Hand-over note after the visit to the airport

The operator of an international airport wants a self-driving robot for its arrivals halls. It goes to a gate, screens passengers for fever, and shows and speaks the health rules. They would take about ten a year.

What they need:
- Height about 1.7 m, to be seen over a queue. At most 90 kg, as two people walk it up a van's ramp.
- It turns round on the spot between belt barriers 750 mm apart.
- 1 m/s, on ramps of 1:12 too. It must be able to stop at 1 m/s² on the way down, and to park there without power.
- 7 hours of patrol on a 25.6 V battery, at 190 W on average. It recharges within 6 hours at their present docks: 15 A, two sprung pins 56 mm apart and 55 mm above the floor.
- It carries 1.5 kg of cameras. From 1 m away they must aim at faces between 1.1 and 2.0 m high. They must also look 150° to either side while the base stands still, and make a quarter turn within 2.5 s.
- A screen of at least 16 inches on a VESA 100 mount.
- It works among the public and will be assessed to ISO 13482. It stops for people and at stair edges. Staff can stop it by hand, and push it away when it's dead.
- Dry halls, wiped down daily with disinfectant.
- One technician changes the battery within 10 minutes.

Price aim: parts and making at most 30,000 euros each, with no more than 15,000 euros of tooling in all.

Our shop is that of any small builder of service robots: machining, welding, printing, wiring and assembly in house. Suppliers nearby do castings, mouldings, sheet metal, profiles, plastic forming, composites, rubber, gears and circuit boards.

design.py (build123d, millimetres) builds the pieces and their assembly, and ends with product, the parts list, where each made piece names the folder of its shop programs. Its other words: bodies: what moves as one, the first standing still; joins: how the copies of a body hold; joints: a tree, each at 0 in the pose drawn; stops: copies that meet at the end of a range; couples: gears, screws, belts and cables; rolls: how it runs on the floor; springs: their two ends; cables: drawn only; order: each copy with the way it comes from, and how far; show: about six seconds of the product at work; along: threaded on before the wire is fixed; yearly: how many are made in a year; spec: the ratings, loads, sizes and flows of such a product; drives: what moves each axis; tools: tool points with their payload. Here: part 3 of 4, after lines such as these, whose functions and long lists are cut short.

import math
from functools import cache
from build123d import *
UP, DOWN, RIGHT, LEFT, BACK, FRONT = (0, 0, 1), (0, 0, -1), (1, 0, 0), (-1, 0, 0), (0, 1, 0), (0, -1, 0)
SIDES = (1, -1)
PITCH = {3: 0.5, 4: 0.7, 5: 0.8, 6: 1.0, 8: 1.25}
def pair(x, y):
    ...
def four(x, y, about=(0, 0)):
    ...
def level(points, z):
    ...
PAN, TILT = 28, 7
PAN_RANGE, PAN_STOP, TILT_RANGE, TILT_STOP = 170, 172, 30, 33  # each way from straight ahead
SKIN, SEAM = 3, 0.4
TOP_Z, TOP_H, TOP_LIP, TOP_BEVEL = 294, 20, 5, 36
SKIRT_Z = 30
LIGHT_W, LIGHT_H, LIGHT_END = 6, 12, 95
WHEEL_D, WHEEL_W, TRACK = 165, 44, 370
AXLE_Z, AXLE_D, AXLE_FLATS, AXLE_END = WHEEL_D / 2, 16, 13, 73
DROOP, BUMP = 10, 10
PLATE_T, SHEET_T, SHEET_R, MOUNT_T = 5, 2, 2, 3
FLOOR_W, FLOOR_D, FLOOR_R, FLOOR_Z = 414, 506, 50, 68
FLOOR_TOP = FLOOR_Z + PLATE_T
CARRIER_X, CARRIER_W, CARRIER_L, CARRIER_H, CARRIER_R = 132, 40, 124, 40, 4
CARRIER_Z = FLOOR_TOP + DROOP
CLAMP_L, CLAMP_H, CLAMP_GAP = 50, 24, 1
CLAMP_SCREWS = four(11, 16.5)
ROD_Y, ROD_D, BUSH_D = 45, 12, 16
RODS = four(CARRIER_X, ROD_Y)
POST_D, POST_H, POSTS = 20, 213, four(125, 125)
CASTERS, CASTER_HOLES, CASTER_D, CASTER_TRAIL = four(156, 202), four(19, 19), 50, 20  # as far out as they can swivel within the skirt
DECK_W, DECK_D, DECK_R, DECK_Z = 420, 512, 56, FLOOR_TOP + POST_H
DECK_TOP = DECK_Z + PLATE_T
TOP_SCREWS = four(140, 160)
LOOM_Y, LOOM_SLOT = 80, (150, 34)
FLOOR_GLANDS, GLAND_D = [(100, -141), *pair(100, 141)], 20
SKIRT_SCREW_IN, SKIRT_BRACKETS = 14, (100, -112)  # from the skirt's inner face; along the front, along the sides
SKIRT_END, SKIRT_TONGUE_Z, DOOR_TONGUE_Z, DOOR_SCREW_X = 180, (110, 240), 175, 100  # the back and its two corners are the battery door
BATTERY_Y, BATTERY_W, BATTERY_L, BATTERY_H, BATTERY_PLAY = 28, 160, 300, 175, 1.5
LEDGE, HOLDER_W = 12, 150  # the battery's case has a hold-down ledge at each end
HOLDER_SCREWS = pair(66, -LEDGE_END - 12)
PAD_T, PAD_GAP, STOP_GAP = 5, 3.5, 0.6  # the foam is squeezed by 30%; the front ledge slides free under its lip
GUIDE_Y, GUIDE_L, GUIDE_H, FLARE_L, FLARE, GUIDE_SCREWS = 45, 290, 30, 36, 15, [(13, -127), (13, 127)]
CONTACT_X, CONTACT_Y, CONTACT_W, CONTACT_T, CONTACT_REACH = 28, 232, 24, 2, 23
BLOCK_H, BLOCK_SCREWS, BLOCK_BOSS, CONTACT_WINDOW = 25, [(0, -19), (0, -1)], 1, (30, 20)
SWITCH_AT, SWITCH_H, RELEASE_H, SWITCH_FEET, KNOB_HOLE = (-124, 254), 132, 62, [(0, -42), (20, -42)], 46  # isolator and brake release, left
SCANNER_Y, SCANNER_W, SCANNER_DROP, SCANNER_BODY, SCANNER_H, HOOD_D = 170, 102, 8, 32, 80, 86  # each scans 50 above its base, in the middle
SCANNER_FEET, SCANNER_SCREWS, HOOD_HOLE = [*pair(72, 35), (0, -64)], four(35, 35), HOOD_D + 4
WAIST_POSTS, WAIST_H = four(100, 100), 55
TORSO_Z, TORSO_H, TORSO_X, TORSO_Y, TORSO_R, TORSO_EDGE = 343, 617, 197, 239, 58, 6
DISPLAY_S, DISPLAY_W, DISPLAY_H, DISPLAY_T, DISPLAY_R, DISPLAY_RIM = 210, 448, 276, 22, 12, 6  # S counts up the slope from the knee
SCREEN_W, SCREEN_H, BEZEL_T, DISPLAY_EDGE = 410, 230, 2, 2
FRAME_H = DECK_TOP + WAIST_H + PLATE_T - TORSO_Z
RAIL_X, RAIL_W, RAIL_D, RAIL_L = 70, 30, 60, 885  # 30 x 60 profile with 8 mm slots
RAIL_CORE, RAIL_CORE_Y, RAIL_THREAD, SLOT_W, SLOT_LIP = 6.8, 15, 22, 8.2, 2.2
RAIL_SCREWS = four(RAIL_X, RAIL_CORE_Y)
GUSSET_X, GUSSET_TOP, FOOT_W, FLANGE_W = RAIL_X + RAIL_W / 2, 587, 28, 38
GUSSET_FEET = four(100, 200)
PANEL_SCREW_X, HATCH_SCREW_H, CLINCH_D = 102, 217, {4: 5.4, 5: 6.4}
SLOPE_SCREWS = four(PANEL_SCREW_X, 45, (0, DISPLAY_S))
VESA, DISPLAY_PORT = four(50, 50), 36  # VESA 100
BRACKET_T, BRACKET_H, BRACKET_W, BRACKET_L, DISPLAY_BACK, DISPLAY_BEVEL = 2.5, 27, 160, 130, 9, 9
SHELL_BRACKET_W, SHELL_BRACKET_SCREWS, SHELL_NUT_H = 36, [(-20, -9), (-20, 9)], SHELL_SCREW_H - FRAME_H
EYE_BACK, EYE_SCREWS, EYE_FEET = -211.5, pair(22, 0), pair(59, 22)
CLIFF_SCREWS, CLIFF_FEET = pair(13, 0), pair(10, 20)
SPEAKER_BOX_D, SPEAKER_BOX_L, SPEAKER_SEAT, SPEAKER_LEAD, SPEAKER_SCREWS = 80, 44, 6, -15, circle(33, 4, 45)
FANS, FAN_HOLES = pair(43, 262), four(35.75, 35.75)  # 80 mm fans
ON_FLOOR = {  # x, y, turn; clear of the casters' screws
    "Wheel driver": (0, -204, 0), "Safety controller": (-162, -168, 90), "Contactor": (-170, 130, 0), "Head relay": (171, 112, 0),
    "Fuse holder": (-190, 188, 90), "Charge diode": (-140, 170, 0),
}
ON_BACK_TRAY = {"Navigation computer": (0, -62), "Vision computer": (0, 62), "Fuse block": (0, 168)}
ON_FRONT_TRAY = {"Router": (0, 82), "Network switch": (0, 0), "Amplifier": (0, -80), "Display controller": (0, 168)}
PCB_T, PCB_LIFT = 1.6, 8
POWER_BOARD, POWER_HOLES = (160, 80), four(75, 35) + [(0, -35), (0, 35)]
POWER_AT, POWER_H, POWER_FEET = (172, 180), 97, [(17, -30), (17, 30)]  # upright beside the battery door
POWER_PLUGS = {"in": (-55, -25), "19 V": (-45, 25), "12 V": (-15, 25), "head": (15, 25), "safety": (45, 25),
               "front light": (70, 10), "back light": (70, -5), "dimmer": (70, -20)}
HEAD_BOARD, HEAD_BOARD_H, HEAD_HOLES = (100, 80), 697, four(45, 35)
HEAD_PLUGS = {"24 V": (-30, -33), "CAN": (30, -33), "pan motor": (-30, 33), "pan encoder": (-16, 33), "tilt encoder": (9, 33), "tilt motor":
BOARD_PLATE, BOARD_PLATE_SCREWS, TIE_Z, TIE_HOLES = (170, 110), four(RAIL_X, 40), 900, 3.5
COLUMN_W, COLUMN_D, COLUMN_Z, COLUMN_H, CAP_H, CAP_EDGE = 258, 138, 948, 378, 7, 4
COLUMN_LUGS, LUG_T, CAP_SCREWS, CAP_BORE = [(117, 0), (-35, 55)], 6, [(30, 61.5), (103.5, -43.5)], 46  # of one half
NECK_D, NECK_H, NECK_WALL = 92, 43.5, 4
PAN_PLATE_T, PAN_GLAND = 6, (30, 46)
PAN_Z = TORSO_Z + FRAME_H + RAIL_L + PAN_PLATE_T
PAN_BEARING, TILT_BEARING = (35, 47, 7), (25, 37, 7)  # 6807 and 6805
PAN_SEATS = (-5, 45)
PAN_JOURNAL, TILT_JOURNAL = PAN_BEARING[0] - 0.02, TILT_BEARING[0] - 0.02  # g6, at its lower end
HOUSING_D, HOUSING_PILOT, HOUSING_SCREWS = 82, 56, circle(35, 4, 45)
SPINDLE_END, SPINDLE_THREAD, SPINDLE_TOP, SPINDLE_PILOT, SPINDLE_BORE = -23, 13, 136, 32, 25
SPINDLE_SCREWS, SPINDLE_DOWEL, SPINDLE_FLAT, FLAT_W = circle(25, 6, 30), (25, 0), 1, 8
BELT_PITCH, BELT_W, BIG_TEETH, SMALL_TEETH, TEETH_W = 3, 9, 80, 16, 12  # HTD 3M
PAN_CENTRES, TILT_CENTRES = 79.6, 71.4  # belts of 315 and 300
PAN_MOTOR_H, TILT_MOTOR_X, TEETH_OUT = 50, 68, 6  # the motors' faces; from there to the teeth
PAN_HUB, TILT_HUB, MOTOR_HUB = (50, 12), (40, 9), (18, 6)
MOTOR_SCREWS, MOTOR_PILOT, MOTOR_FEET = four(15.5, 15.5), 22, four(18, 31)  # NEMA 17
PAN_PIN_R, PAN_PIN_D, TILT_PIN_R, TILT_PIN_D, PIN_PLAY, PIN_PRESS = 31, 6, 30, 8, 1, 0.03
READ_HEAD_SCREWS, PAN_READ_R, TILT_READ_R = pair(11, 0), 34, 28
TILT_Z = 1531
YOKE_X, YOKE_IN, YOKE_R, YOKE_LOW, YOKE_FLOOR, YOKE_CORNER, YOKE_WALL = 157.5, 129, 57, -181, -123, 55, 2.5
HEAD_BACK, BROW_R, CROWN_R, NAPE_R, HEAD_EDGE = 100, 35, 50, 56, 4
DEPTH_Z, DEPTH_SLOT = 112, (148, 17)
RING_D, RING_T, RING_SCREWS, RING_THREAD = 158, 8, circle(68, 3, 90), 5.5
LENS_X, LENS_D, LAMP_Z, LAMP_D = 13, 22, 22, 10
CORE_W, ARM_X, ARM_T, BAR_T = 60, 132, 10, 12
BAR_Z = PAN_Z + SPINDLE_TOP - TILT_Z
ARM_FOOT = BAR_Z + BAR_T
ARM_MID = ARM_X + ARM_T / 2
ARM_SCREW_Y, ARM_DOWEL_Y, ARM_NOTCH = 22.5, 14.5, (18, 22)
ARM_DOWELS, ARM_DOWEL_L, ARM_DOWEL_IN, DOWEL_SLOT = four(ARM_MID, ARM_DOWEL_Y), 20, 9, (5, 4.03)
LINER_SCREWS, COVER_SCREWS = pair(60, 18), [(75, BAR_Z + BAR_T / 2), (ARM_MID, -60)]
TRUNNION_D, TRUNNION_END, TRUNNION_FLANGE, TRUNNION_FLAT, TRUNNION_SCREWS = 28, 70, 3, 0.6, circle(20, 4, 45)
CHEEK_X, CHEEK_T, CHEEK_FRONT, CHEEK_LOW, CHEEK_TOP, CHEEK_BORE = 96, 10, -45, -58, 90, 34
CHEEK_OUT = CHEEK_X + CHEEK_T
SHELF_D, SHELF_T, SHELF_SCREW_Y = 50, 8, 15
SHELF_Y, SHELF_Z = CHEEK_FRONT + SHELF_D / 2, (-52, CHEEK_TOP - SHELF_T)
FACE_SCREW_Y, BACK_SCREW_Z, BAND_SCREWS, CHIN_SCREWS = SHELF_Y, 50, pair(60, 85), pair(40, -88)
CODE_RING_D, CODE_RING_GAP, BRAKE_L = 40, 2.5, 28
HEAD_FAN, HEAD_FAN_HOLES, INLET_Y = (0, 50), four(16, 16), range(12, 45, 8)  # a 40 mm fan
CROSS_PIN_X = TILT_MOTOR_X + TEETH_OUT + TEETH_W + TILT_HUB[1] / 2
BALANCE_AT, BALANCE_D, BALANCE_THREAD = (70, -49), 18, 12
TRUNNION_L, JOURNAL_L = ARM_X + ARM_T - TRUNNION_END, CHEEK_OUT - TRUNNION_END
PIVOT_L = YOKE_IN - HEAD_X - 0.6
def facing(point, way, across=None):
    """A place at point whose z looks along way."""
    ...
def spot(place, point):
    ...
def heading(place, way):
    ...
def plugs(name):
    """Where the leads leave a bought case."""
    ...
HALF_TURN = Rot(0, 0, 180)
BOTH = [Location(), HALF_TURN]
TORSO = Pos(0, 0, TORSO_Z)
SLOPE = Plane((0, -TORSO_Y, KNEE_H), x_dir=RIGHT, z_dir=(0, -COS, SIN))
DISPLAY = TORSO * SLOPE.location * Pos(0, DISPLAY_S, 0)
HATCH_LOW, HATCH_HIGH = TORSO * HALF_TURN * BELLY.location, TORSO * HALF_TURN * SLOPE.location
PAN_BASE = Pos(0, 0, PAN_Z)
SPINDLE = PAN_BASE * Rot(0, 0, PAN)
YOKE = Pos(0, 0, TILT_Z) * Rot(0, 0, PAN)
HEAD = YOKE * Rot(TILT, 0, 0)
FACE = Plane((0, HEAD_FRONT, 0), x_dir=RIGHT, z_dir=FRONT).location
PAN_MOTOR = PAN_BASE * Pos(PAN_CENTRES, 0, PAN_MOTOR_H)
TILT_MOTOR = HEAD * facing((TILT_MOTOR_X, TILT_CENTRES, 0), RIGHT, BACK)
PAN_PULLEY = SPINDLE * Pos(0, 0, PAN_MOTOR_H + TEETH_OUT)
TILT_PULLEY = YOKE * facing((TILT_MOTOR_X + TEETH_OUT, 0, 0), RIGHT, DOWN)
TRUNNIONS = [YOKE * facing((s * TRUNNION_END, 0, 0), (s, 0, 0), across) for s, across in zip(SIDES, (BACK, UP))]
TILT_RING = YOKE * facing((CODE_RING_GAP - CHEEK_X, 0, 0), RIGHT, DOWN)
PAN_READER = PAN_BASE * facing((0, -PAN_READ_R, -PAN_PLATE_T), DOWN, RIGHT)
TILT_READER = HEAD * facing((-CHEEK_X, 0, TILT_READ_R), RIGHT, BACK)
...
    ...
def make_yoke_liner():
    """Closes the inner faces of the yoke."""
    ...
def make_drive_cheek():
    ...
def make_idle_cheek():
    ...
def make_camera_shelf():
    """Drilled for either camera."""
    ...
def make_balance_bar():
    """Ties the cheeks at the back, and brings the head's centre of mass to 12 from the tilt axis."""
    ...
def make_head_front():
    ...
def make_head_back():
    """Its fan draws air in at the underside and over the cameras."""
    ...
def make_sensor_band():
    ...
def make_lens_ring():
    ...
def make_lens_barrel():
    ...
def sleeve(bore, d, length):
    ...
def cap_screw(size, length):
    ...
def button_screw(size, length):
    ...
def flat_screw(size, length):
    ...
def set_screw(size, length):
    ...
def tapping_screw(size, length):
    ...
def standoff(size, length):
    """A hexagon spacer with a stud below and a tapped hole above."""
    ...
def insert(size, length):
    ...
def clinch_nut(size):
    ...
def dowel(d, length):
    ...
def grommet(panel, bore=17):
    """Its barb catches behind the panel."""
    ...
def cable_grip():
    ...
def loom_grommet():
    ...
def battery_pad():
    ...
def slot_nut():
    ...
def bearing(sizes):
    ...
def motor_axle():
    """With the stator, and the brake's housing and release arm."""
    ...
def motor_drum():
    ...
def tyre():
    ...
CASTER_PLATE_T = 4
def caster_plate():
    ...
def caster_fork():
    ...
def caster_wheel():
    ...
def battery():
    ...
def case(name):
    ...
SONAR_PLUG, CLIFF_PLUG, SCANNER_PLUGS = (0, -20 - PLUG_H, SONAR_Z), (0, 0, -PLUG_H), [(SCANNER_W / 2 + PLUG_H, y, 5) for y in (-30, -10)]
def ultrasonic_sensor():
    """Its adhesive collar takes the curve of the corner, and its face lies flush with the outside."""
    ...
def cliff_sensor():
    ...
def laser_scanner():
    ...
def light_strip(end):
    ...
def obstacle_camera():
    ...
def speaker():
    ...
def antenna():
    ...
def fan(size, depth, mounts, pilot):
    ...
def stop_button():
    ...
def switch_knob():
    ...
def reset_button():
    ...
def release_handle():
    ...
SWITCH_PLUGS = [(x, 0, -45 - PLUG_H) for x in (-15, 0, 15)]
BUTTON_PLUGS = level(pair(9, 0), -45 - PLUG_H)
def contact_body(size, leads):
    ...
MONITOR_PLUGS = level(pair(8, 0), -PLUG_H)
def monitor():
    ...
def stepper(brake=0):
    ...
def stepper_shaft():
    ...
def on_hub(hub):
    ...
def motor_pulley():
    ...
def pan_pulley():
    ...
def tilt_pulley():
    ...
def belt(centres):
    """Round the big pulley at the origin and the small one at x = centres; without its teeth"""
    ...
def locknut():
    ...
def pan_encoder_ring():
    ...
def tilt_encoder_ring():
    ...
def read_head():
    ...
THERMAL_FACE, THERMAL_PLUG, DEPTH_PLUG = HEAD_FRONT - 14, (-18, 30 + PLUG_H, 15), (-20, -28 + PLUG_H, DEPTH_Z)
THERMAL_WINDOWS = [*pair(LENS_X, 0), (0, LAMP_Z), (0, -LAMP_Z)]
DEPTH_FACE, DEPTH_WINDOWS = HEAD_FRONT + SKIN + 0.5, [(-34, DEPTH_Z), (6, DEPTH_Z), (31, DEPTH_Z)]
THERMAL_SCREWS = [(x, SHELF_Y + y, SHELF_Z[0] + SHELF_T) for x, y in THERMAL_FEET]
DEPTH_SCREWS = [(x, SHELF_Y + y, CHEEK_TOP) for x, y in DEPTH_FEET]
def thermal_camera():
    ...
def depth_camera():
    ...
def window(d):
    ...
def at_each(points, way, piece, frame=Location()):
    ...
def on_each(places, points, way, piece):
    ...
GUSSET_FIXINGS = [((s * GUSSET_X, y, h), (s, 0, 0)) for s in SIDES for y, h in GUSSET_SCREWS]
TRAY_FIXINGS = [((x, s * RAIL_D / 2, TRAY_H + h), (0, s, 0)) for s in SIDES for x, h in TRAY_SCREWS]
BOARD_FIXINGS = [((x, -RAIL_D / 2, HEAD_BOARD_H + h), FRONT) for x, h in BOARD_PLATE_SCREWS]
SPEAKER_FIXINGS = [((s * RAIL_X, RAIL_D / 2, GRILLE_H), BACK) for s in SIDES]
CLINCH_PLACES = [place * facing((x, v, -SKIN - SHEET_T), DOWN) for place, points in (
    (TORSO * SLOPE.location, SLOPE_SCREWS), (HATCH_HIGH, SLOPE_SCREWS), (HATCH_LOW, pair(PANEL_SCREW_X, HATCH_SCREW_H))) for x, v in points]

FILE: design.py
BRACKET_NUTS = [place * facing((-SHEET_T, 0, SHELL_NUT_H), LEFT) for place in SHELL_BRACKETS + DOOR_BRACKETS]


def in_slots(fixings, lift, piece):
    return [TORSO * facing(p, way, UP) * Pos(0, 0, lift) * piece for p, way in fixings]


def copies_of(piece, places):
    return [place * piece for place in places]


if __name__ == "__main__":
    CARRIERS = [Pos(s * CARRIER_X, 0, CARRIER_Z) for s in SIDES]
    MOTORS = [PAN_MOTOR, TILT_MOTOR]
    COLUMNS = [Pos(0, 0, COLUMN_Z) * turn for turn in BOTH]
    PAN_INNER, PAN_OUTER = bearing(PAN_BEARING)
    TILT_INNER, TILT_OUTER = bearing(TILT_BEARING)
    TILT_SEATS = [((s * CHEEK_OUT, 0, 0), (-s, 0, 0)) for s in SIDES]
    assembly = Compound(children=[
        # Base
        Pos(0, 0, FLOOR_Z) * make_floor_plate(),  # Floor plate-1
        *at_each(level(FLOOR_GLANDS, FLOOR_TOP), UP, grommet(PLATE_T)),  # Floor grommet
        *copies_of(caster_plate(), CASTER_PLACES),  # Caster plate
        *copies_of(caster_fork(), CASTER_PLACES),  # Caster fork
        *on_each(CASTER_PLACES, [(0, CASTER_TRAIL, CASTER_D / 2)], RIGHT, caster_wheel()),  # Caster wheel
        *on_each(CASTER_PLACES, level(CASTER_HOLES, FLOOR_Z - CASTER_PLATE_T), DOWN, cap_screw(5, 8)),  # Caster screw
        CONTACTS * make_contact_block(),  # Contact block-1
        *at_each(level(pair(CONTACT_X, 0), 0), DOWN, insert(4, 6), CONTACTS),  # Contact insert
        *copies_of(make_charging_contact(), [CONTACTS * Pos(*p) for p in pair(CONTACT_X, 0)]),  # Charging contact
        *at_each(level(pair(CONTACT_X, 0), -CONTACT_T), DOWN, cap_screw(4, 8), CONTACTS),  # Contact screw
        *at_each(level(BLOCK_SCREWS, -BLOCK_BOSS), DOWN, cap_screw(4, 30), CONTACTS),  # Contact block screw
        *copies_of(make_wheel_carrier(), CARRIERS),  # Wheel carrier
        *at_each(level(RODS, CARRIER_Z), UP, sleeve(ROD_D, BUSH_D + 0.04, CARRIER_H)),  # Guide bush
        *copies_of(motor_axle(), WHEELS),  # Hub motor stator
        *copies_of(motor_drum(), WHEELS),  # Hub motor rotor
        *copies_of(tyre(), WHEELS),  # Tyre
        *copies_of(make_axle_clamp(), [c * Pos(0, 0, -CLAMP_GAP) for c in CARRIERS]),  # Axle clamp
        *on_each(CARRIERS, level(CLAMP_SCREWS, -CLAMP_GAP - CLAMP_H), DOWN, cap_screw(6, 35)),  # Clamp screw
        *at_each(level(RODS, FLOOR_TOP), UP, make_guide_rod()),  # Guide rod
        *at_each(level(RODS, CARRIER_Z + CARRIER_H), UP, make_wheel_spring()),  # Wheel spring
        *at_each(level(RODS, FLOOR_Z), DOWN, cap_screw(6, 16)),  # Rod foot screw
        *copies_of(make_battery_guide(), GUIDES),  # Battery guide
        *on_each(GUIDES, level(GUIDE_SCREWS, SHEET_T), UP, cap_screw(5, 8)),  # Guide screw
        BATTERY * battery(),  # Battery-1
        BATTERY * make_battery_stop(),  # Battery stop-1
        BATTERY * HALF_TURN * make_battery_holder(),  # Battery holder-1
        BATTERY * Pos(0, (BATTERY_L + LEDGE) / 2, LEDGE + PAD_GAP) * battery_pad(),  # Battery pad-1
        *on_each([BATTERY * turn for turn in BOTH], level(HOLDER_SCREWS, SHEET_T), UP, cap_screw(5, 8)),  # Holder screw
        SWITCH_BASE * make_switch_bracket(),  # Switch bracket-1
        *at_each(level(SWITCH_FEET, MOUNT_T), UP, cap_screw(5, 8), SWITCH_BASE),  # Switch bracket screw
        ISOLATOR_PLACE * switch_knob(),  # Switch knob-1
        ISOLATOR_PLACE * Pos(0, 0, -MOUNT_T) * contact_body(50, SWITCH_PLUGS),  # Main switch-1
        RELEASE_PLACE * release_handle(),  # Release handle-1
        RELEASE_PLACE * Pos(0, 0, -MOUNT_T) * contact_body(46, SWITCH_PLUGS),  # Brake release-1
        cases("Wheel driver")[0] * case("Wheel driver"),  # Wheel driver-1
        cases("Safety controller")[0] * case("Safety controller"),  # Safety controller-1
        cases("Contactor")[0] * case("Contactor"),  # Contactor-1
        cases("Head relay")[0] * case("Head relay"),  # Head relay-1
        cases("Fuse holder")[0] * case("Fuse holder"),  # Fuse holder-1
        cases("Charge diode")[0] * case("Charge diode"),  # Charge diode-1
        *copies_of(cap_screw(4, 8), case_screws(*ON_FLOOR)),  # Floor unit screw
        POWER_BASE * make_power_bracket(),  # Power bracket-1
        *at_each(level(POWER_FEET, MOUNT_T), UP, cap_screw(5, 8), POWER_BASE),  # Power bracket screw
        *at_each(level(POWER_HOLES, -PCB_LIFT), UP, standoff(3, PCB_LIFT), POWER_PLACE),  # Power board standoff
        POWER_PLACE * make_power_board(),  # Power board-1
        *at_each(level(POWER_HOLES, PCB_T), UP, cap_screw(3, 6), POWER_PLACE),  # Power board screw
        *at_each(level(POSTS, FLOOR_TOP), UP, make_deck_post()),  # Deck post
        *at_each(level(POSTS, FLOOR_Z), DOWN, cap_screw(8, 20)),  # Post foot screw
        Pos(0, 0, DECK_Z) * make_deck(),  # Deck-1
        *[Pos(0, LOOM_Y, z) * loom_grommet() for z in (DECK_TOP, TORSO_Z + FRAME_H)],  # Loom grommet
        *at_each(level(POSTS, DECK_TOP), UP, cap_screw(8, 25)),  # Post top screw
        *at_each(level(RODS, DECK_TOP), UP, cap_screw(6, 16)),  # Rod top screw
        *at_each(level(WAIST_POSTS, DECK_TOP), UP, make_waist_spacer()),  # Waist spacer
        *at_each(level(WAIST_POSTS, DECK_Z), DOWN, cap_screw(8, 20)),  # Waist foot screw
        *copies_of(ultrasonic_sensor(), SONARS),  # Ultrasonic sensor
        cases("Sensor hub")[0] * case("Sensor hub"),  # Sensor hub-1
        *copies_of(cap_screw(4, 8), case_screws("Sensor hub")),  # Hub screw
        *on_each(SCANNERS, level(SCANNER_FEET, 0), UP, sleeve(4.3, 9, SCANNER_DROP)),  # Levelling spacer
        *copies_of(make_scanner_plate(), [place * Pos(0, 0, -MOUNT_T) for place in SCANNERS]),  # Scanner plate
        *copies_of(laser_scanner(), SCANNERS),  # Laser scanner
        *on_each(SCANNERS, level(SCANNER_SCREWS, -MOUNT_T), DOWN, cap_screw(4, 8)),  # Scanner screw
        *on_each(SCANNERS, level(SCANNER_FEET, -MOUNT_T), DOWN, cap_screw(4, 16)),  # Levelling screw
        *at_each(level(TOP_SCREWS, DECK_TOP), UP, standoff(4, 20)),  # Base top standoff
        Pos(0, 0, TOP_Z) * make_base_top(),  # Base top-1
        *at_each(level(TOP_SCREWS, TOP_Z + TOP_H), UP, button_screw(4, 10)),  # Base top screw
        Pos(0, 0, TOP_Z + TOP_H + SEAM / 4) * make_waist_cover(),  # Waist cover-1
        Pos(0, 0, SKIRT_Z) * make_skirt(),  # Skirt-1
        *copies_of(make_skirt_bracket(), [Pos(0, 0, FLOOR_Z) * p for p in SKIRT_PLACES]),  # Skirt bracket
        *on_each(SKIRT_PLACES, [(0, -SKIRT_SCREW_IN, FLOOR_Z - 5)], DOWN, cap_screw(4, 10)),  # Skirt screw
        Pos(0, 0, SKIRT_Z) * light_strip(LIGHT_END),  # Light strip-1
        Pos(0, 0, SKIRT_Z) * HALF_TURN * light_strip(SKIRT_END + 1),  # Rear light strip-1
        Pos(0, 0, SKIRT_Z) * make_battery_door(),  # Battery door-1
        *copies_of(make_seam_tongue(), TONGUES),  # Seam tongue
        *on_each(DOOR_BRACKETS, [(SKIN, 0, SHELL_NUT_H)], RIGHT, flat_screw(4, 8)),  # Door screw
        # Torso
        TORSO * Pos(0, 0, FRAME_H - PLATE_T) * make_torso_plate(),  # Torso plate-1
        *copies_of(make_mast_rail(), [TORSO * Pos(s * RAIL_X, 0, FRAME_H) for s in SIDES]),  # Mast rail
        *at_each(level(RAIL_SCREWS, FRAME_H - PLATE_T), DOWN, cap_screw(8, 25), TORSO),  # Mast foot screw
        *in_slots(GUSSET_FIXINGS + TRAY_FIXINGS + BOARD_FIXINGS + SPEAKER_FIXINGS, -SLOT_LIP, slot_nut()),  # Slot nut
        *copies_of(make_gusset(), [TORSO * turn * Pos(GUSSET_X, 0) for turn in BOTH]),  # Gusset
        *copies_of(clinch_nut(5), CLINCH_PLACES),  # Clinch nut
        *in_slots(GUSSET_FIXINGS, SHEET_T, cap_screw(5, 10)),  # Gusset screw
        *at_each(level(GUSSET_FEET, FRAME_H + SHEET_T), UP, cap_screw(5, 8), TORSO),  # Gusset foot screw
        *at_each(level(WAIST_POSTS, FRAME_H + SHEET_T), UP, cap_screw(8, 20), TORSO),  # Waist top screw
        *copies_of(make_shell_bracket(), SHELL_BRACKETS + DOOR_BRACKETS),  # Shell bracket
        *copies_of(clinch_nut(4), BRACKET_NUTS),  # Bracket nut
        *on_each(SHELL_BRACKETS + DOOR_BRACKETS, level(SHELL_BRACKET_SCREWS, SHEET_T), UP, cap_screw(5, 8)),  # Shell bracket screw
        *copies_of(case("Converter"), cases("Converter")),  # Converter
        *copies_of(cap_screw(4, 8), case_screws("Converter")),  # Converter screw
        *copies_of(make_electronics_tray(), TRAYS),  # Electronics tray
        *in_slots(TRAY_FIXINGS, PLATE_T, cap_screw(5, 12)),  # Tray screw
        cases("Navigation computer")[0] * case("Navigation computer"),  # Navigation computer-1
        cases("Vision computer")[0] * case("Vision computer"),  # Vision computer-1
        cases("Fuse block")[0] * case("Fuse block"),  # Fuse block-1
        *copies_of(cap_screw(4, 8), case_screws(*ON_BACK_TRAY)),  # Computer screw
        cases("Router")[0] * case("Router"),  # Router-1
        cases("Network switch")[0] * case("Network switch"),  # Network switch-1
        cases("Amplifier")[0] * case("Amplifier"),  # Amplifier-1
        cases("Display controller")[0] * case("Display controller"),  # Display controller-1
        *copies_of(cap_screw(4, 8), case_screws(*ON_FRONT_TRAY)),  # Front unit screw
        *copies_of(make_cliff_bracket(), CLIFF_BASES),  # Cliff bracket
        *on_each(CLIFF_BASES, level(CLIFF_FEET, SHEET_T), UP, cap_screw(4, 8)),  # Cliff bracket screw
        *copies_of(cliff_sensor(), CLIFF_PLACES),  # Cliff sensor
        *on_each(CLIFF_PLACES, level(CLIFF_SCREWS, -SHEET_T), DOWN, cap_screw(3, 8)),  # Cliff sensor screw
        TORSO * Pos(0, EYE_BACK, FRAME_H) * make_camera_bracket(),  # Camera bracket-1
        *at_each(level(EYE_FEET, FRAME_H + SHEET_T), UP, cap_screw(5, 8), TORSO * Pos(0, EYE_BACK)),  # Camera bracket screw
        EYE * obstacle_camera(),  # Obstacle camera-1
        *at_each(level(EYE_SCREWS, -SHEET_T), DOWN, cap_screw(3, 8), EYE),  # Obstacle camera screw
        *copies_of(make_torso_shell(), [TORSO * turn for turn in BOTH]),  # Torso shell
        *on_each(SHELL_BRACKETS, [(SKIN, 0, SHELL_NUT_H)], RIGHT, button_screw(4, 8)),  # Shell screw
        *copies_of(make_speaker_box(), SPEAKERS),  # Speaker box
        *copies_of(speaker(), [p * Pos(0, 0, -SPEAKER_SEAT) for p in SPEAKERS]),  # Speaker
        *on_each(SPEAKERS, level(SPEAKER_SCREWS, 2 - SPEAKER_SEAT), UP, tapping_screw(2.9, 9.5)),  # Speaker screw
        *in_slots(SPEAKER_FIXINGS, 8, cap_screw(5, 16)),  # Speaker box screw
        *copies_of(antenna(), ANTENNA_PLACES),  # Antenna
        TORSO * make_front_panel(),  # Front panel-1
        *copies_of(make_panel_clip(), CLIP_PLACES),  # Panel clip
        DISPLAY * make_display_bracket(),  # Display bracket-1
        *at_each(level(SLOPE_SCREWS, BRACKET_T), UP, cap_screw(5, 12), TORSO * SLOPE.location),  # Display bracket screw
        DISPLAY * Pos(0, 0, BRACKET_H) * make_display_case(),  # Display case-1
        *at_each(level(VESA, BRACKET_H), DOWN, insert(4, 8), DISPLAY),  # Display insert
        DISPLAY * Pos(0, 0, BRACKET_H + DISPLAY_BACK) * monitor(),  # Monitor-1
        DISPLAY * Pos(0, 0, BRACKET_H + DISPLAY_T - BEZEL_T) * make_display_bezel(),  # Display bezel-1
        *at_each(level(VESA, BRACKET_H - BRACKET_T), DOWN, cap_screw(4, 10), DISPLAY),  # Display screw
        TORSO * HALF_TURN * make_rear_hatch(),  # Rear hatch-1
        *at_each(level(SLOPE_SCREWS, 0), UP, button_screw(5, 10), HATCH_HIGH),  # Upper hatch screw
        *at_each(level(pair(PANEL_SCREW_X, HATCH_SCREW_H), 0), UP, button_screw(5, 10), HATCH_LOW),  # Lower hatch screw
        *copies_of(fan(80, 25, FAN_HOLES, 3.8), FAN_PLACES),  # Fan
        *on_each(FAN_PLACES, level(FAN_HOLES, SKIN), UP, tapping_screw(4.8, 16)),  # Fan screw
        *copies_of(stop_button(), [STOP_PLACE, FRONT_STOP]),  # Stop button
        *copies_of(contact_body(36, BUTTON_PLUGS), [place * Pos(0, 0, -SKIN) for place in (STOP_PLACE, FRONT_STOP)]),  # Stop contacts
        RESET_PLACE * reset_button(),  # Reset button-1
        RESET_PLACE * Pos(0, 0, -SKIN) * contact_body(30, SWITCH_PLUGS[1:2]),  # Reset contacts-1
        # Column and pan drive
        BOARD_MOUNT * Pos(0, 0, -MOUNT_T) * make_board_plate(),  # Board plate-1
        Pos(0, 0, TIE_Z) * cable_grip(),  # Cable grip-1
        *in_slots(BOARD_FIXINGS, MOUNT_T, cap_screw(5, 10)),  # Board plate screw
        *at_each(level(HEAD_HOLES, 0), UP, standoff(3, PCB_LIFT), BOARD_MOUNT),  # Pan-tilt board standoff
        HEAD_PLACE * make_pan_tilt_board(),  # Pan-tilt board-1
        *at_each(level(HEAD_HOLES, PCB_T), UP, cap_screw(3, 6), HEAD_PLACE),  # Pan-tilt board screw
        PAN_BASE * Pos(0, 0, -PAN_PLATE_T) * make_pan_plate(),  # Pan plate-1
        Pos(*PAN_GLAND, PAN_Z) * grommet(PAN_PLATE_T),  # Pan grommet-1
        *at_each(level(RAIL_SCREWS, 0), UP, cap_screw(8, 25), PAN_BASE),  # Mast top screw
        PAN_BASE * make_pan_housing(),  # Pan housing-1
        *at_each(level(HOUSING_SCREWS, -PAN_PLATE_T), DOWN, cap_screw(5, 14), PAN_BASE),  # Pan housing screw
        *[PAN_BASE * Pos(0, 0, z) * PAN_OUTER for z in PAN_SEATS],  # Pan bearing outer
        *[SPINDLE * Pos(0, 0, z) * PAN_INNER for z in PAN_SEATS],  # Pan bearing inner
        SPINDLE * Pos(0, 0, PAN_SEATS[0] + PAN_BEARING[2]) * make_bearing_spacer(),  # Bearing spacer-1
        SPINDLE * make_pan_spindle(),  # Pan spindle-1
        PAN_PULLEY * pan_pulley(),  # Pan pulley-1
        PAN_PULLEY * facing((0, SPINDLE_FLAT - PAN_BEARING[0] / 2 - 8, TEETH_W + PAN_HUB[1] / 2), FRONT) * set_screw(6, 8),  # Pan pulley screw-1
        PAN_PULLEY * Pos(0, -PAN_PIN_R, TEETH_W - 22) * dowel(PAN_PIN_D, 22),  # Pan stop pin-1
        SPINDLE * Pos(0, 0, PAN_SEATS[0] - 8) * pan_encoder_ring(),  # Pan encoder ring-1
        SPINDLE * Pos(0, 0, PAN_SEATS[0] - 17) * locknut(),  # Locknut-1
        *copies_of(read_head(), [PAN_READER, TILT_READER]),  # Encoder head
        *on_each([PAN_READER, TILT_READER], level(READ_HEAD_SCREWS, 3), UP, cap_screw(3, 8)),  # Encoder screw
        *at_each(level(MOTOR_FEET, -PAN_MOTOR_H), UP, standoff(4, PAN_MOTOR_H), PAN_MOTOR),  # Pan motor standoff
        *at_each(level(MOTOR_FEET, MOUNT_T), UP, cap_screw(4, 10), PAN_MOTOR),  # Pan tension screw
        *copies_of(make_motor_plate(), MOTORS),  # Motor plate
        PAN_MOTOR * stepper(),  # Stepper-1
        PAN_MOTOR * stepper_shaft(),  # Stepper shaft-1
        TILT_MOTOR * stepper(BRAKE_L),  # Braked stepper-1
        TILT_MOTOR * stepper_shaft(),  # Braked stepper shaft-1
        *on_each(MOTORS, level(MOTOR_SCREWS, MOUNT_T), UP, button_screw(3, 6)),  # Stepper screw
        *copies_of(motor_pulley(), [m * Pos(0, 0, TEETH_OUT) for m in MOTORS]),  # Motor pulley
        *on_each(MOTORS, [(0, -8, TEETH_OUT + TEETH_W + 3)], FRONT, set_screw(3, 6)),  # Motor pulley screw
        PAN_BASE * Pos(0, 0, PAN_MOTOR_H + TEETH_OUT) * belt(PAN_CENTRES),  # Pan belt-1
        *copies_of(make_column_half(), COLUMNS),  # Column half
        *on_each(COLUMNS, level(COLUMN_LUGS, PAN_Z - COLUMN_Z + LUG_T), UP, cap_screw(4, 12)),  # Column screw
        *on_each(COLUMNS, level(CAP_SCREWS, COLUMN_H), UP, insert(3, 5)),  # Column insert
        *copies_of(make_column_cap(), [place * Pos(0, 0, COLUMN_H) for place in COLUMNS]),  # Column cap
        *on_each(COLUMNS, level(CAP_SCREWS, COLUMN_H + CAP_H), UP, flat_screw(3, 12)),  # Cap screw
        # Yoke
        SPINDLE * Pos(0, 0, SPINDLE_TOP - NECK_H) * make_neck(),  # Neck-1
        SPINDLE * Pos(*SPINDLE_DOWEL, SPINDLE_TOP - 8) * dowel(4, 16),  # Spindle dowel-1
        YOKE * Pos(0, 0, BAR_Z) * make_yoke_crossbar(),  # Yoke crossbar-1
        *at_each(level(SPINDLE_SCREWS, ARM_FOOT), UP, cap_screw(4, 20), YOKE),  # Spindle screw
        *at_each(level(ARM_DOWELS, ARM_FOOT + ARM_DOWEL_IN - ARM_DOWEL_L), UP, dowel(4, ARM_DOWEL_L), YOKE),  # Arm dowel
        *copies_of(make_yoke_arm(), [YOKE * turn * Pos(ARM_MID, 0) for turn in BOTH]),  # Yoke arm
        *at_each(level(four(ARM_MID, ARM_SCREW_Y), BAR_Z), DOWN, cap_screw(5, 25), YOKE),  # Arm screw
        YOKE * make_yoke_liner(),  # Yoke liner-1
        *at_each(level(LINER_SCREWS, YOKE_FLOOR), UP, flat_screw(3, 25), YOKE),  # Liner screw
        *[YOKE * facing((s * (YOKE_IN - PIVOT_L), 0, 0), (s, 0, 0)) * make_pivot_spacer() for s in SIDES],  # Pivot spacer
        *copies_of(make_trunnion(), TRUNNIONS),  # Trunnion
        *on_each(TRUNNIONS, level(TRUNNION_SCREWS, TRUNNION_L + TRUNNION_FLANGE), UP, button_screw(4, 12)),  # Trunnion screw
        *[YOKE * facing(p, way) * TILT_INNER for p, way in TILT_SEATS],  # Tilt bearing inner
        TILT_PULLEY * tilt_pulley(),  # Tilt pulley-1
        YOKE * facing((CROSS_PIN_X, -TILT_HUB[0] / 2, 0), BACK) * dowel(4, TILT_HUB[0]),  # Cross pin-1
        TILT_PULLEY * Pos(TILT_PIN_R, 0, 0) * dowel(TILT_PIN_D, 30),  # Tilt stop pin-1
        TILT_RING * tilt_encoder_ring(),  # Tilt encoder ring-1
        TILT_RING * facing((0, TRUNNION_FLAT - TILT_BEARING[0] / 2 - 8, 5), FRONT) * set_screw(4, 8),  # Encoder ring screw-1
        YOKE * make_right_yoke_cover(),  # Right yoke cover-1
        YOKE * make_left_yoke_cover(),  # Left yoke cover-1
        *at_each([(s * x, CORE_W / 2 + 4, z) for s in SIDES for x, z in COVER_SCREWS], BACK, cap_screw(3, 10), YOKE),  # Yoke cover screw
        # Head
        HEAD * Pos(CHEEK_X, 0) * make_drive_cheek(),  # Drive cheek-1
        HEAD * Pos(-CHEEK_X, 0) * make_idle_cheek(),  # Idle cheek-1

        *[HEAD * facing(p, way) * TILT_OUTER for p, way in TILT_SEATS],  # Tilt bearing outer
        *copies_of(make_camera_shelf(), [HEAD * Pos(0, SHELF_Y, z) for z in SHELF_Z]),  # Camera shelf
        *[HEAD * facing((s * CHEEK_OUT, SHELF_Y + v * SHELF_SCREW_Y, z + SHELF_T / 2), (s, 0, 0)) * button_screw(4, 20) for s in SIDES for z in SHELF_Z for v in SIDES],  # Shelf screw
        HEAD * facing((-CHEEK_X, *BALANCE_AT), RIGHT) * make_balance_bar(),  # Balance bar-1
        *[HEAD * facing((s * CHEEK_OUT, *BALANCE_AT), (s, 0, 0)) * button_screw(4, 20) for s in SIDES],  # Balance bar screw
        *at_each(level(MOTOR_FEET, CHEEK_X - TILT_MOTOR_X), DOWN, standoff(4, CHEEK_X - TILT_MOTOR_X - MOUNT_T), TILT_MOTOR),  # Tilt motor standoff
        *at_each(level(MOTOR_FEET, 0), DOWN, cap_screw(4, 10), TILT_MOTOR),  # Tilt tension screw
        TILT_MOTOR * Pos(-TILT_CENTRES, 0, TEETH_OUT) * belt(TILT_CENTRES),  # Tilt belt-1
        HEAD * thermal_camera(),  # Thermal camera-1
        *at_each([(x, THERMAL_FACE, z) for x, z in THERMAL_WINDOWS[:2]], FRONT, window(LENS_D), HEAD),  # Camera lens
        HEAD * facing((0, THERMAL_FACE, LAMP_Z), FRONT) * window(LAMP_D),  # Camera window-1
        HEAD * facing((0, THERMAL_FACE, -LAMP_Z), FRONT) * window(LAMP_D),  # Camera lamp-1
        *at_each([(x, y, z - SHELF_T) for x, y, z in THERMAL_SCREWS], DOWN, cap_screw(3, 14), HEAD),  # Thermal camera screw
        HEAD * depth_camera(),  # Depth camera-1
        HEAD * facing((DEPTH_WINDOWS[0][0], DEPTH_FACE, DEPTH_Z), FRONT) * window(LAMP_D),  # Depth projector-1
        *at_each([(x, DEPTH_FACE, z) for x, z in DEPTH_WINDOWS[1:]], FRONT, window(LAMP_D), HEAD),  # Depth lens
        *at_each([(x, y, z - SHELF_T) for x, y, z in DEPTH_SCREWS], DOWN, cap_screw(3, 14), HEAD),  # Depth camera screw
        HEAD * make_head_front(),  # Head front-1
        HEAD * FACE * make_lens_barrel(),  # Lens barrel-1
        HEAD * FACE * make_lens_ring(),  # Lens ring-1
        *at_each(level(RING_SCREWS, -SKIN), DOWN, cap_screw(3, 8), HEAD * FACE),  # Lens ring screw
        *at_each([(x, -SEAM / 4, z) for x, z in CHIN_SCREWS], BACK, insert(3, 5), HEAD),  # Chin insert
        *at_each(level(pair(CHEEK_X + CHEEK_T / 2, FACE_SCREW_Y), CHEEK_TOP + 4), UP, cap_screw(4, 12), HEAD),  # Head front screw
        HEAD * make_head_back(),  # Head back-1
        HEAD_FAN_PLACE * fan(40, 10, HEAD_FAN_HOLES, 2.3),  # Head fan-1
        *at_each(level(HEAD_FAN_HOLES, SKIN), UP, tapping_screw(2.9, 9.5), HEAD_FAN_PLACE),  # Head fan screw
        *at_each([(x, 5 - SEAM / 4, z) for x, z in CHIN_SCREWS], BACK, cap_screw(3, 10), HEAD),  # Chin screw
        *at_each([(x, HEAD_BACK, z) for x, z in pair(CHEEK_X + CHEEK_T / 2, BACK_SCREW_Z)], BACK, button_screw(3, 10), HEAD),  # Head back screw
        HEAD * make_sensor_band(),  # Sensor band-1
        *at_each([(x, HEAD_BACK - SKIN, z) for x, z in BAND_SCREWS], BACK, insert(3, 5), HEAD),  # Band insert
        *at_each([(x, HEAD_BACK, z) for x, z in BAND_SCREWS], BACK, button_screw(3, 8), HEAD),  # Band screw
    ])


# ---- The product
def n(name, *numbers):
    """Copies by name: n("Pin", 3) is the first three, n("Pin", 4, 6) the fourth to the sixth."""
    first, last = ((1, 1), (1, *numbers), numbers)[len(numbers)]
    return [f"{name}-{k}" for k in range(first, last + 1)]


def ones(*names):
    return [f"{name}-1" for name in names]


def made(material, finish, *names):
    return {name: {"folder": name.lower().replace(" ", "_").replace("-", "_"), "material": material, "finish": finish} for name in names}


def standard(label, *names):
    return {name: {"bought": label} for name in names}


def bought(label, finish, grams, material=None, threads=()):
    return {"bought": label, "finish": finish, "grams": grams} | ({"material": material} if material else {}) | ({"threads": list(threads)} if threads else {})


def thread(d, start, way, depth, male=False, pitch=None):
    """A thread that runs from start against way."""
    return {"male": male, "d": d, "pitch": pitch or PITCH[d], "from": start, "to": tuple(Vector(start) - Vector(way) * depth)}


def tapped(d, points, way, depth):
    return [thread(d, p, way, depth) for p in points]


def hex_spacer(size, length):
    threads = [thread(size, (0, 0, 0), UP, size + 2, True), thread(size, (0, 0, length), UP, min(length - 2, 10))]
    return bought(f"hexagon standoff M{size} x {length}, male-female", "brass", round(length * size * size / 65, 1), "brass", threads)


def hub_thread(size, hub, bore):
    return [thread(size, on_hub(hub), FRONT, (hub[0] - bore) / 2)]


HUB_MOTOR = "hub motor 6.5 inch 24 V 150 W with 4096-count encoder and spring-applied brake with cable release"
CASTER = "swivel caster 50 mm, plate 50 x 50, polyurethane"
STEPPER = "stepper motor NEMA 17, 0.45 N m, 1.5 A"
BRAKED = "stepper motor NEMA 17, 0.45 N m, 1.5 A, with spring-applied brake 0.25 N m, 24 V 3.5 W"
THERMAL = "thermal and colour camera 640 x 480, germanium lens, PoE 8 W"
DEPTH = "colour and depth camera, USB 3, 2.5 W"
STOP = "emergency stop button, latching, 22 mm, two break contacts 24 V 6 A"
RESET = "push button, blue, 22 mm, one make contact 24 V"
RELEASE = "twist-lock pull handle for two Bowden cables, 22 mm, with break contact"
ISOLATOR = "battery isolator switch 48 V 63 A with lockable knob, 22 mm"
BARREL, COLLAR = [thread(22, (0, 0, 0), UP, 16, True, 1.5)], [thread(22, (0, 0, 0), UP, 15, False, 1.5)]
ALU, SHEET_ALU, STEEL, BAR_STEEL = "aluminium 6061-T6", "aluminium 5052-H32", "steel DC01", "steel C45"

PIECES = {
    **made("mild steel S235", "black paint", "Floor plate"),
    **made(STEEL, "zinc steel", "Battery guide", "Battery stop", "Battery holder", "Gusset", "Shell bracket", "Camera bracket", "Cliff bracket"),
    **made(STEEL, "black paint", "Display bracket"),
    **made(SHEET_ALU, "aluminium", "Deck", "Scanner plate", "Electronics tray", "Board plate", "Motor plate", "Power bracket", "Switch bracket"),
    **made(SHEET_ALU, "black paint", "Torso plate"),
    **made(ALU, "aluminium", "Deck post", "Wheel carrier", "Axle clamp", "Pan plate", "Pan housing", "Yoke crossbar", "Yoke arm", "Drive cheek", "Idle cheek", "Camera shelf"),
    **made("aluminium 6063-T6", "aluminium", "Mast rail"),
    **made(ALU, "#7f8c96 paint", "Lens ring"),
    **made(ALU, "black paint", "Lens barrel"),
    **made(BAR_STEEL, "blackened steel", "Guide rod", "Waist spacer", "Pan spindle", "Bearing spacer", "Trunnion", "Balance bar"),
    **made("spring steel", "steel", "Wheel spring"),
    **made("brass C260", "nickel", "Charging contact"),
    **made("acetal (POM)", "black plastic", "Neck", "Pivot spacer"),
    **made("ABS", "black plastic", "Skirt", "Base top", "Battery door"),
    **made("ABS", "white plastic", "Torso shell", "Rear hatch", "Display case"),
    **made("acrylic", "black plastic", "Front panel", "Display bezel"),
    **made("PA12", "black plastic", "Contact block", "Skirt bracket", "Waist cover", "Speaker box", "Seam tongue", "Panel clip"),
    **made("PA12", "white paint", "Column half", "Column cap", "Right yoke cover", "Left yoke cover", "Yoke liner", "Head front", "Head back"),
    **made("PA12", "black paint", "Sensor band"),
    **made("FR4", "green plastic", "Power board", "Pan-tilt board"),
    "Hub motor stator": bought(HUB_MOTOR, "steel", 1800), "Hub motor rotor": bought(HUB_MOTOR, "aluminium", 1200), "Tyre": bought(HUB_MOTOR, "light grey rubber", 400, "rubber"),
    "Caster plate": bought(CASTER, "zinc steel", 90), "Caster fork": bought(CASTER, "zinc steel", 70), "Caster wheel": bought(CASTER, "dark grey plastic", 45),
    "Guide bush": bought("sintered bronze bush 12 x 16 x 40", "bronze", 25, "sintered bronze"),
    "Battery": bought("LiFePO4 battery 25.6 V 60 Ah with handle, management board on CAN, protection and thermistor", "#27408b plastic", 13500),
    "Wheel driver": bought("dual servo driver 24 V, 15 A a motor, CANopen, stop inputs, speed and brake outputs", "black paint", 450),
    "Safety controller": bought("programmable safety controller 24 V (17 to 30 V) 3 W, 20 inputs, 8 outputs", "#e0b400 plastic", 300),
    "Contactor": bought("DC contactor 24 V 50 A, coil 18 to 32 V", "black plastic", 160),
    "Head relay": bought("force-guided relay 30 V 6 A in a socket, coil 18 to 32 V", "dark grey plastic", 60),
    "Fuse holder": bought("MIDI fuse holder with fuse 40 A", "black plastic", 45),
    "Charge diode": bought("ideal-diode module 60 V 30 A", "aluminium", 40),
    "Fuse block": bought("blade fuse block 32 V, six ways, with fuses 1 to 3 A", "black plastic", 110),
    "Sensor hub": bought("sensor hub with six-axis inertial unit, USB 5 V", "dark grey plastic", 70),
    "Converter": bought("DC-DC converter 24 V in, 8 A out, set to 19 or 12 V", "aluminium", 260),
    "Navigation computer": bought("fanless computer 19 V 35 W with two CAN ports", "dark grey paint", 1200),
    "Vision computer": bought("vision computer 19 V 30 W with PoE port", "black paint", 1100),
    "Router": bought("5G router 12 V 8 W", "aluminium", 450),
    "Network switch": bought("five-port Ethernet switch 12 V 3 W", "#2c4a6b paint", 230),
    "Amplifier": bought("audio amplifier 12 V, 2 x 10 W", "black paint", 120),
    "Display controller": bought("HDMI to LVDS controller with backlight driver and USB touch, 12 V 2 W", "black paint", 110),
    "Cliff sensor": bought("time-of-flight distance sensor 24 V 0.5 W, 2 m, window output", "black plastic", 25, threads=tapped(3, level(CLIFF_SCREWS, 0), DOWN, 7)),
    "Ultrasonic sensor": bought("ultrasonic range sensor 5 V, 12 mm face, with adhesive collar", "black plastic", 15),
    "Laser scanner": bought("safety laser scanner 24 V 4 W, 275 degrees, 3 m switched fields, OSSD pair and Ethernet", "black plastic", 670, threads=tapped(4, level(SCANNER_SCREWS, 0), DOWN, 7)),
    "Floor grommet": bought("cable grommet for a 20 hole in 5 plate, bore 17", "black rubber", 1, "rubber"),
    "Pan grommet": bought("cable grommet for a 20 hole in 6 plate, bore 17", "black rubber", 1, "rubber"),
    "Cable grip": bought("slit four-way grommet for a 20 hole", "black rubber", 2, "rubber"),
    "Loom grommet": bought("oval grommet 150 x 34 for 5 plate", "black rubber", 7, "rubber"),
    "Battery pad": bought("self-adhesive EPDM foam pad 80 x 8 x 5", "black rubber", 1, "foam"),
    "Levelling spacer": bought("spacer 4.3 x 9 x 8, shimmed to level", "aluminium", 1, "aluminium"),
    **{name: bought(f"LED strip 24 V {watts} W, current-regulated to 30 V, blue, in an opal PVC sleeve 6 x 12", "#18a8ff plastic", 12 * watts, "PVC")
       for name, watts in (("Light strip", 5), ("Rear light strip", 4))},
    "Obstacle camera": bought("time-of-flight camera, USB, 2 W", "dark grey plastic", 50, threads=tapped(3, level(EYE_SCREWS, 0), DOWN, 7)),
    "Speaker": bought("loudspeaker 4 ohm 10 W", "black plastic", 130),
    "Antenna": bought("adhesive 5G antenna", "black plastic", 5),
    "Monitor": bought("LCD module 18.5 inch, LVDS, 13 W, with touch glass", "#4a55b8 plastic", 1750),
    "Fan": bought("fan 80 x 25, 12 V 1.5 W", "black plastic", 80, "PBT-GF30"), "Head fan": bought("fan 40 x 10, 24 V (to 30 V) 1 W", "black plastic", 15, "PBT-GF30"),
    "Stop button": bought(STOP, "#c0281e plastic", 35, threads=BARREL), "Stop contacts": bought(STOP, "#e0b400 plastic", 40, threads=COLLAR),
    "Reset button": bought(RESET, "#2a5db0 plastic", 15, threads=BARREL), "Reset contacts": bought(RESET, "dark grey plastic", 20, threads=COLLAR),
    "Switch knob": bought(ISOLATOR, "black plastic", 30, threads=BARREL), "Main switch": bought(ISOLATOR, "dark grey plastic", 130, threads=COLLAR),
    "Release handle": bought(RELEASE, "#c0281e plastic", 30, threads=BARREL), "Brake release": bought(RELEASE, "dark grey plastic", 120, threads=COLLAR),
    "Slot nut": bought("T-slot nut M5, slot 8, with spring ball", "zinc steel", 8, "steel", tapped(5, [(0, 0, 1.5)], UP, 5.8)),
    "Pan bearing outer": bought("ball bearing 6807-2RS 35 x 47 x 7", "steel", 20, "steel"), "Pan bearing inner": bought("ball bearing 6807-2RS 35 x 47 x 7", "steel", 10, "steel"),
    "Locknut": bought("self-locking shaft nut KMK 7, M35 x 1.5", "steel", 70, "steel", [thread(PAN_JOURNAL, (0, 0, 9), UP, 9, False, 1.5)]),
    "Stepper": bought(STEPPER, "black paint", 272, threads=tapped(3, level(MOTOR_SCREWS, 0), UP, 4.5)), "Stepper shaft": bought(STEPPER, "steel", 8, "steel"),
    "Braked stepper": bought(BRAKED, "black paint", 450, threads=tapped(3, level(MOTOR_SCREWS, 0), UP, 4.5)), "Braked stepper shaft": bought(BRAKED, "steel", 8, "steel"),
    "Motor pulley": bought("timing pulley HTD 3M, 16 teeth, bore 5", "aluminium", 9, "aluminium", hub_thread(3, MOTOR_HUB, 5)),
    "Pan pulley": bought("timing pulley HTD 3M, 80 teeth, bore 35, drilled to order", "aluminium", 145, "aluminium", hub_thread(6, PAN_HUB, 35)),
    "Tilt pulley": bought("timing pulley HTD 3M, 80 teeth, bore 25, drilled to order", "aluminium", 145, "aluminium"),
    "Pan belt": bought("timing belt HTD 315-3M-9", "black rubber", 7, "rubber"), "Tilt belt": bought("timing belt HTD 300-3M-9", "black rubber", 7, "rubber"),
    "Pan encoder ring": bought("magnetic code ring 35 x 52", "blackened steel", 50, "steel"),
    "Tilt encoder ring": bought("magnetic code ring 25 x 40 with hub", "blackened steel", 55, "steel", [thread(4, (0, -CODE_RING_D / 2, 5), FRONT, 7.5)]),
    "Encoder head": bought("absolute magnetic encoder head 3.3 V, SSI", "black plastic", 8),
    "Thermal camera": bought(THERMAL, "black paint", 1200, threads=tapped(3, THERMAL_SCREWS, DOWN, 8)),
    "Camera lens": bought(THERMAL, "#232b33 plastic", 5), "Camera window": bought(THERMAL, "#232b33 plastic", 1), "Camera lamp": bought(THERMAL, "white plastic", 1),
    "Depth camera": bought(DEPTH, "black plastic", 280, threads=tapped(3, DEPTH_SCREWS, DOWN, 8)),
    "Depth projector": bought(DEPTH, "#e0506a plastic", 1), "Depth lens": bought(DEPTH, "#3a4650 plastic", 1),
    "Power board standoff": hex_spacer(3, PCB_LIFT), "Pan-tilt board standoff": hex_spacer(3, PCB_LIFT), "Base top standoff": hex_spacer(4, 20),
    "Pan motor standoff": hex_spacer(4, PAN_MOTOR_H), "Tilt motor standoff": hex_spacer(4, CHEEK_X - TILT_MOTOR_X - MOUNT_T),
    **standard("BEARING 6805", "Tilt bearing outer", "Tilt bearing inner"),
    **standard("CLINCH M5", "Clinch nut"), **standard("CLINCH M4", "Bracket nut"),
    **standard("INSERT M3x5", "Column insert", "Chin insert", "Band insert"),
    **standard("INSERT M4x6", "Contact insert"), **standard("INSERT M4x8", "Display insert"),
    **standard("ISO2338 4x16", "Spindle dowel"), **standard("ISO2338 4x20", "Arm dowel"),
    **standard("ISO2338 4x40", "Cross pin"), **standard("ISO2338 6x22", "Pan stop pin"), **standard("ISO2338 8x30", "Tilt stop pin"),
    **standard("ISO4762 M3x6", "Power board screw", "Pan-tilt board screw"),
    **standard("ISO4762 M3x8", "Cliff sensor screw", "Obstacle camera screw", "Encoder screw", "Lens ring screw"),
    **standard("ISO4762 M3x10", "Yoke cover screw", "Chin screw"),
    **standard("ISO4762 M3x14", "Thermal camera screw", "Depth camera screw"),
    **standard("ISO4762 M4x8", "Floor unit screw", "Hub screw", "Converter screw", "Contact screw", "Computer screw", "Front unit screw", "Scanner screw", "Cliff bracket screw"),
    **standard("ISO4762 M4x10", "Skirt screw", "Display screw", "Pan tension screw", "Tilt tension screw"),
    **standard("ISO4762 M4x12", "Column screw", "Head front screw"),
    **standard("ISO4762 M4x16", "Levelling screw"), **standard("ISO4762 M4x20", "Spindle screw"), **standard("ISO4762 M4x30", "Contact block screw"),
    **standard("ISO4762 M5x8", "Caster screw", "Gusset foot screw", "Shell bracket screw", "Camera bracket screw", "Power bracket screw",
               "Switch bracket screw", "Guide screw", "Holder screw"),
    **standard("ISO4762 M5x10", "Gusset screw", "Board plate screw"),
    **standard("ISO4762 M5x12", "Display bracket screw", "Tray screw"), **standard("ISO4762 M5x14", "Pan housing screw"),
    **standard("ISO4762 M5x16", "Speaker box screw"), **standard("ISO4762 M5x25", "Arm screw"),
    **standard("ISO4762 M6x16", "Rod foot screw", "Rod top screw"), **standard("ISO4762 M6x35", "Clamp screw"),
    **standard("ISO4762 M8x20", "Post foot screw", "Waist foot screw", "Waist top screw"),
    **standard("ISO4762 M8x25", "Post top screw", "Mast foot screw", "Mast top screw"),
    **standard("ISO7380 M3x6", "Stepper screw"), **standard("ISO7380 M3x8", "Band screw"), **standard("ISO7380 M3x10", "Head back screw"),
    "Shell screw": {"bought": "ISO7380 M4x8", "finish": "zinc steel"}, **standard("ISO7380 M4x10", "Base top screw"), **standard("ISO7380 M4x12", "Trunnion screw"),
    **standard("ISO7380 M4x20", "Shelf screw", "Balance bar screw"), **standard("ISO7380 M5x10", "Upper hatch screw", "Lower hatch screw"),
    **standard("ISO10642 M3x12", "Cap screw"), **standard("ISO10642 M3x25", "Liner screw"), **standard("ISO10642 M4x8", "Door screw"),
    **standard("ISO4026 M3x6", "Motor pulley screw"), **standard("ISO4026 M6x8", "Pan pulley screw"), **standard("ISO4026 M4x8", "Encoder ring screw"),
    **standard("TAPPING 2.9x9.5", "Speaker screw", "Head fan screw"), **standard("TAPPING 4.8x16", "Fan screw"),
}

# The robot's own right is -x; here left and right are as seen from the front
NAMES = ("right", "left")
BODIES = {
    "frame": ["Floor plate-1"],
    **{f"{side} carrier": [f"Wheel carrier-{k}", f"Axle clamp-{k}", f"Hub motor stator-{k}", f"Guide bush-{k}", f"Guide bush-{k + 2}", *n("Clamp screw", 4 * k - 3, 4 * k)]
       for k, side in enumerate(NAMES, 1)},
    **{f"{side} wheel": [f"Hub motor rotor-{k}", f"Tyre-{k}"] for k, side in enumerate(NAMES, 1)},
    **{f"caster fork {k}": [f"Caster fork-{k}"] for k in range(1, 5)},
    **{f"caster wheel {k}": [f"Caster wheel-{k}"] for k in range(1, 5)},
    "pan rotor": ["Stepper shaft-1", "Motor pulley-1", "Motor pulley screw-1"],
    "yoke": [*ones("Pan spindle", "Bearing spacer", "Pan pulley", "Pan pulley screw", "Pan stop pin", "Pan encoder ring", "Locknut", "Neck", "Spindle dowel", "Yoke crossbar",
                   "Yoke liner", "Tilt pulley", "Cross pin", "Tilt stop pin", "Tilt encoder ring", "Encoder ring screw",
                   "Right yoke cover", "Left yoke cover"),
             *n("Pan bearing inner", 2), *n("Spindle screw", 6), *n("Arm dowel", 4), *n("Yoke arm", 2), *n("Arm screw", 4), *n("Liner screw", 2), *n("Pivot spacer", 2),
             *n("Trunnion", 2), *n("Trunnion screw", 8), *n("Tilt bearing inner", 2), *n("Yoke cover screw", 4)],
    "head": [*ones("Drive cheek", "Idle cheek", "Tilt belt", "Thermal camera", "Camera window", "Camera lamp", "Depth camera", "Depth projector", "Head front", "Head back",
                   "Lens barrel", "Lens ring", "Sensor band", "Balance bar", "Braked stepper", "Head fan"),
             *n("Head fan screw", 4), "Motor plate-2", "Encoder head-2", *n("Encoder screw", 3, 4), *n("Stepper screw", 5, 8), *n("Tilt bearing outer", 2), *n("Camera shelf", 2),
             *n("Shelf screw", 8), *n("Tilt motor standoff", 4), *n("Tilt tension screw", 4), *n("Camera lens", 2), *n("Thermal camera screw", 4), *n("Depth lens", 2),
             *n("Depth camera screw", 2), *n("Lens ring screw", 3), *n("Chin insert", 2), *n("Head front screw", 2), *n("Chin screw", 2), *n("Head back screw", 2),
             *n("Band insert", 2), *n("Band screw", 2), *n("Balance bar screw", 2)],
    "tilt rotor": ["Braked stepper shaft-1", "Motor pulley-2", "Motor pulley screw-2"],
}


def joined(how, copies, others):
    return [[a, b, how] for a, b in zip(copies, others * len(copies))]


GUSSET_OF_CLINCH = ["Gusset-1" if place.position.X > 0 else "Gusset-2" for place in CLINCH_PLACES]
# Screws in metal are set with medium thread locker
JOINS = [
    *joined("press", n("Guide bush", 4), n("Wheel carrier", 2)),
    *joined("press", n("Clinch nut", 10), GUSSET_OF_CLINCH), *joined("press", n("Bracket nut", 8), n("Shell bracket", 8)),
    # The bearings' outer rings are pressed in; their inner rings slide on, so that spindle and trunnions can be drawn by hand
    *joined("press", n("Pan bearing outer", 2), ["Pan housing-1"]), *joined("press", n("Tilt bearing outer", 2), ["Drive cheek-1", "Idle cheek-1"]),
    *joined("press", n("Arm dowel", 4), n("Yoke arm", 2)), ["Spindle dowel-1", "Pan spindle-1", "press"],
    ["Pan stop pin-1", "Pan pulley-1", "press"], *joined("press", ones("Tilt stop pin", "Cross pin"), ["Tilt pulley-1"]),
    # The knurled inserts are melted in
    *joined("press", n("Contact insert", 2), ["Contact block-1"]), *joined("press", n("Column insert", 4), ["Column half-1"] * 2 + ["Column half-2"] * 2),
    *joined("press", n("Chin insert", 2), ["Head front-1"]), *joined("press", n("Band insert", 2), ["Sensor band-1"]), *joined("press", n("Display insert", 4), ["Display case-1"]),
    # The grommets are pushed in until their barbs catch
    *joined("press", n("Floor grommet", 3) + ones("Pan grommet", "Cable grip"), ["Floor plate-1"] * 3 + ones("Pan plate", "Board plate")),
    *joined("press", n("Loom grommet", 2), ones("Deck", "Torso plate")),
    *joined("glue", n("Skirt bracket", 4), ["Skirt-1"]), *joined("glue", n("Speaker box", 2), n("Torso shell", 2)),
    *joined("glue", n("Seam tongue", 10), ["Skirt-1"] * 4 + ["Battery door-1"] * 2 + ["Torso shell-1"] * 2 + ["Torso shell-2"] * 2),
    *joined("glue", n("Panel clip", 2), ["Front panel-1"]), *joined("snap", n("Panel clip", 2), n("Gusset", 2)),
    # These hold by double-sided tape
    *joined("glue", ["Light strip-1", *n("Ultrasonic sensor", 2)], ["Skirt-1"]), *joined("glue", ["Rear light strip-1", *n("Ultrasonic sensor", 3, 4)], ["Battery door-1"]),
    ["Battery pad-1", "Battery holder-1", "glue"], ["Monitor-1", "Display case-1", "glue"], ["Display bezel-1", "Monitor-1", "glue"],
    *joined("glue", n("Antenna", 4), ["Torso shell-1"] * 2 + ["Torso shell-2"] * 2),
    # The cameras are bought with their lenses in place
    *joined("glue", n("Camera lens", 2) + ones("Camera window", "Camera lamp"), ["Thermal camera-1"]),
    *joined("glue", n("Depth lens", 2) + ["Depth projector-1"], ["Depth camera-1"]),
]


def hinge(name, on, moves, at, axis, **more):
    return {"name": name, "type": "hinge", "on": on, "moves": moves, "at": at, "axis": axis, **more}


TILT_AXIS = heading(YOKE, RIGHT)
JOINTS = [
    *[{"name": f"{side} suspension", "type": "slide", "on": "frame", "moves": f"{side} carrier", "at": (s * CARRIER_X, ROD_Y, CARRIER_Z), "axis": UP,
       "range": [-DROOP, BUMP], "holds_by": "load"} for s, side in zip(SIDES, NAMES)],
    *[hinge(f"{side} wheel", f"{side} carrier", f"{side} wheel", (s * TRACK / 2, 0, AXLE_Z), RIGHT) for s, side in zip(SIDES, NAMES)],
    *[hinge(f"caster swivel {k}", "frame", f"caster fork {k}", (x, y, FLOOR_Z), UP) for k, (x, y) in enumerate(CASTERS, 1)],
    *[hinge(f"caster roll {k}", f"caster fork {k}", f"caster wheel {k}", (x, y + CASTER_TRAIL, CASTER_D / 2), RIGHT) for k, (x, y) in enumerate(CASTERS, 1)],
    hinge("pan", "frame", "yoke", (0, 0, PAN_Z), UP, range=[-PAN_RANGE - PAN, PAN_RANGE - PAN]),
    hinge("pan rotor", "frame", "pan rotor", tuple(PAN_MOTOR.position), UP),
    hinge("tilt", "yoke", "head", (0, 0, TILT_Z), TILT_AXIS, range=[-TILT_RANGE - TILT, TILT_RANGE - TILT]),
    hinge("tilt rotor", "head", "tilt rotor", tuple(TILT_MOTOR.position), TILT_AXIS),
]

# ---- Cables
BEND = 3.5  # bend radius, in diameters
LANE, ARM_LANE, BAR_LANE = 2.2, ARM_X + ARM_T + 8.2, ARM_FOOT + 6.2  # the four head cables lie two by two


def port(place, point, way, body="frame"):
    """Where a lead leaves a piece, and which way."""
    return body, Vector(spot(place, point)), Vector(heading(place, way))


def plug(name, k, copy=0):
    return port(cases(name)[copy], plugs(name)[k], UP)


def power_plug(name, beside=0):
    return port(POWER_PLACE * Pos(*POWER_PLUGS[name], PCB_T), (beside, 0, 0), UP)


def head_plug(name):
    return port(HEAD_PLACE, (*HEAD_PLUGS[name], PCB_T), UP)


def rear_plug(place, points, k, panel=MOUNT_T):
    return port(place * Pos(0, 0, -panel), points[k], DOWN)


def switch_plug(k):
    return rear_plug(ISOLATOR_PLACE, SWITCH_PLUGS, k)


def release_plug(k):
    return rear_plug(RELEASE_PLACE, SWITCH_PLUGS, k)


def stop_plug(k, place=STOP_PLACE):
    return rear_plug(place, BUTTON_PLUGS, k, SKIN)


def scanner_plug(k, copy):
    return port(SCANNERS[copy], SCANNER_PLUGS[k], RIGHT)


def monitor_plug(k):
    return port(DISPLAY * Pos(0, 0, BRACKET_H + DISPLAY_BACK), MONITOR_PLUGS[k], DOWN)


def tie(s, v):
    return port(Pos(0, 0, TIE_Z), (-TIE_HOLES * s, TIE_HOLES * v, -8), DOWN)


def to_head(s, v, *within):
    """Up the spindle, along the crossbar, through and up the idle arm, and in through its trunnion."""
    y, z, x = v * LANE, BAR_LANE - s * LANE, -ARM_LANE - s * LANE
    in_yoke = [(-s * LANE, y, z), (x, y, z), (x, y, s * LANE)]
    in_head = [(within[0], y, s * LANE), *within[1:]]
    return [("yoke", Vector(spot(YOKE, p))) for p in in_yoke] + [("head", Vector(spot(HEAD, p))) for p in in_head]
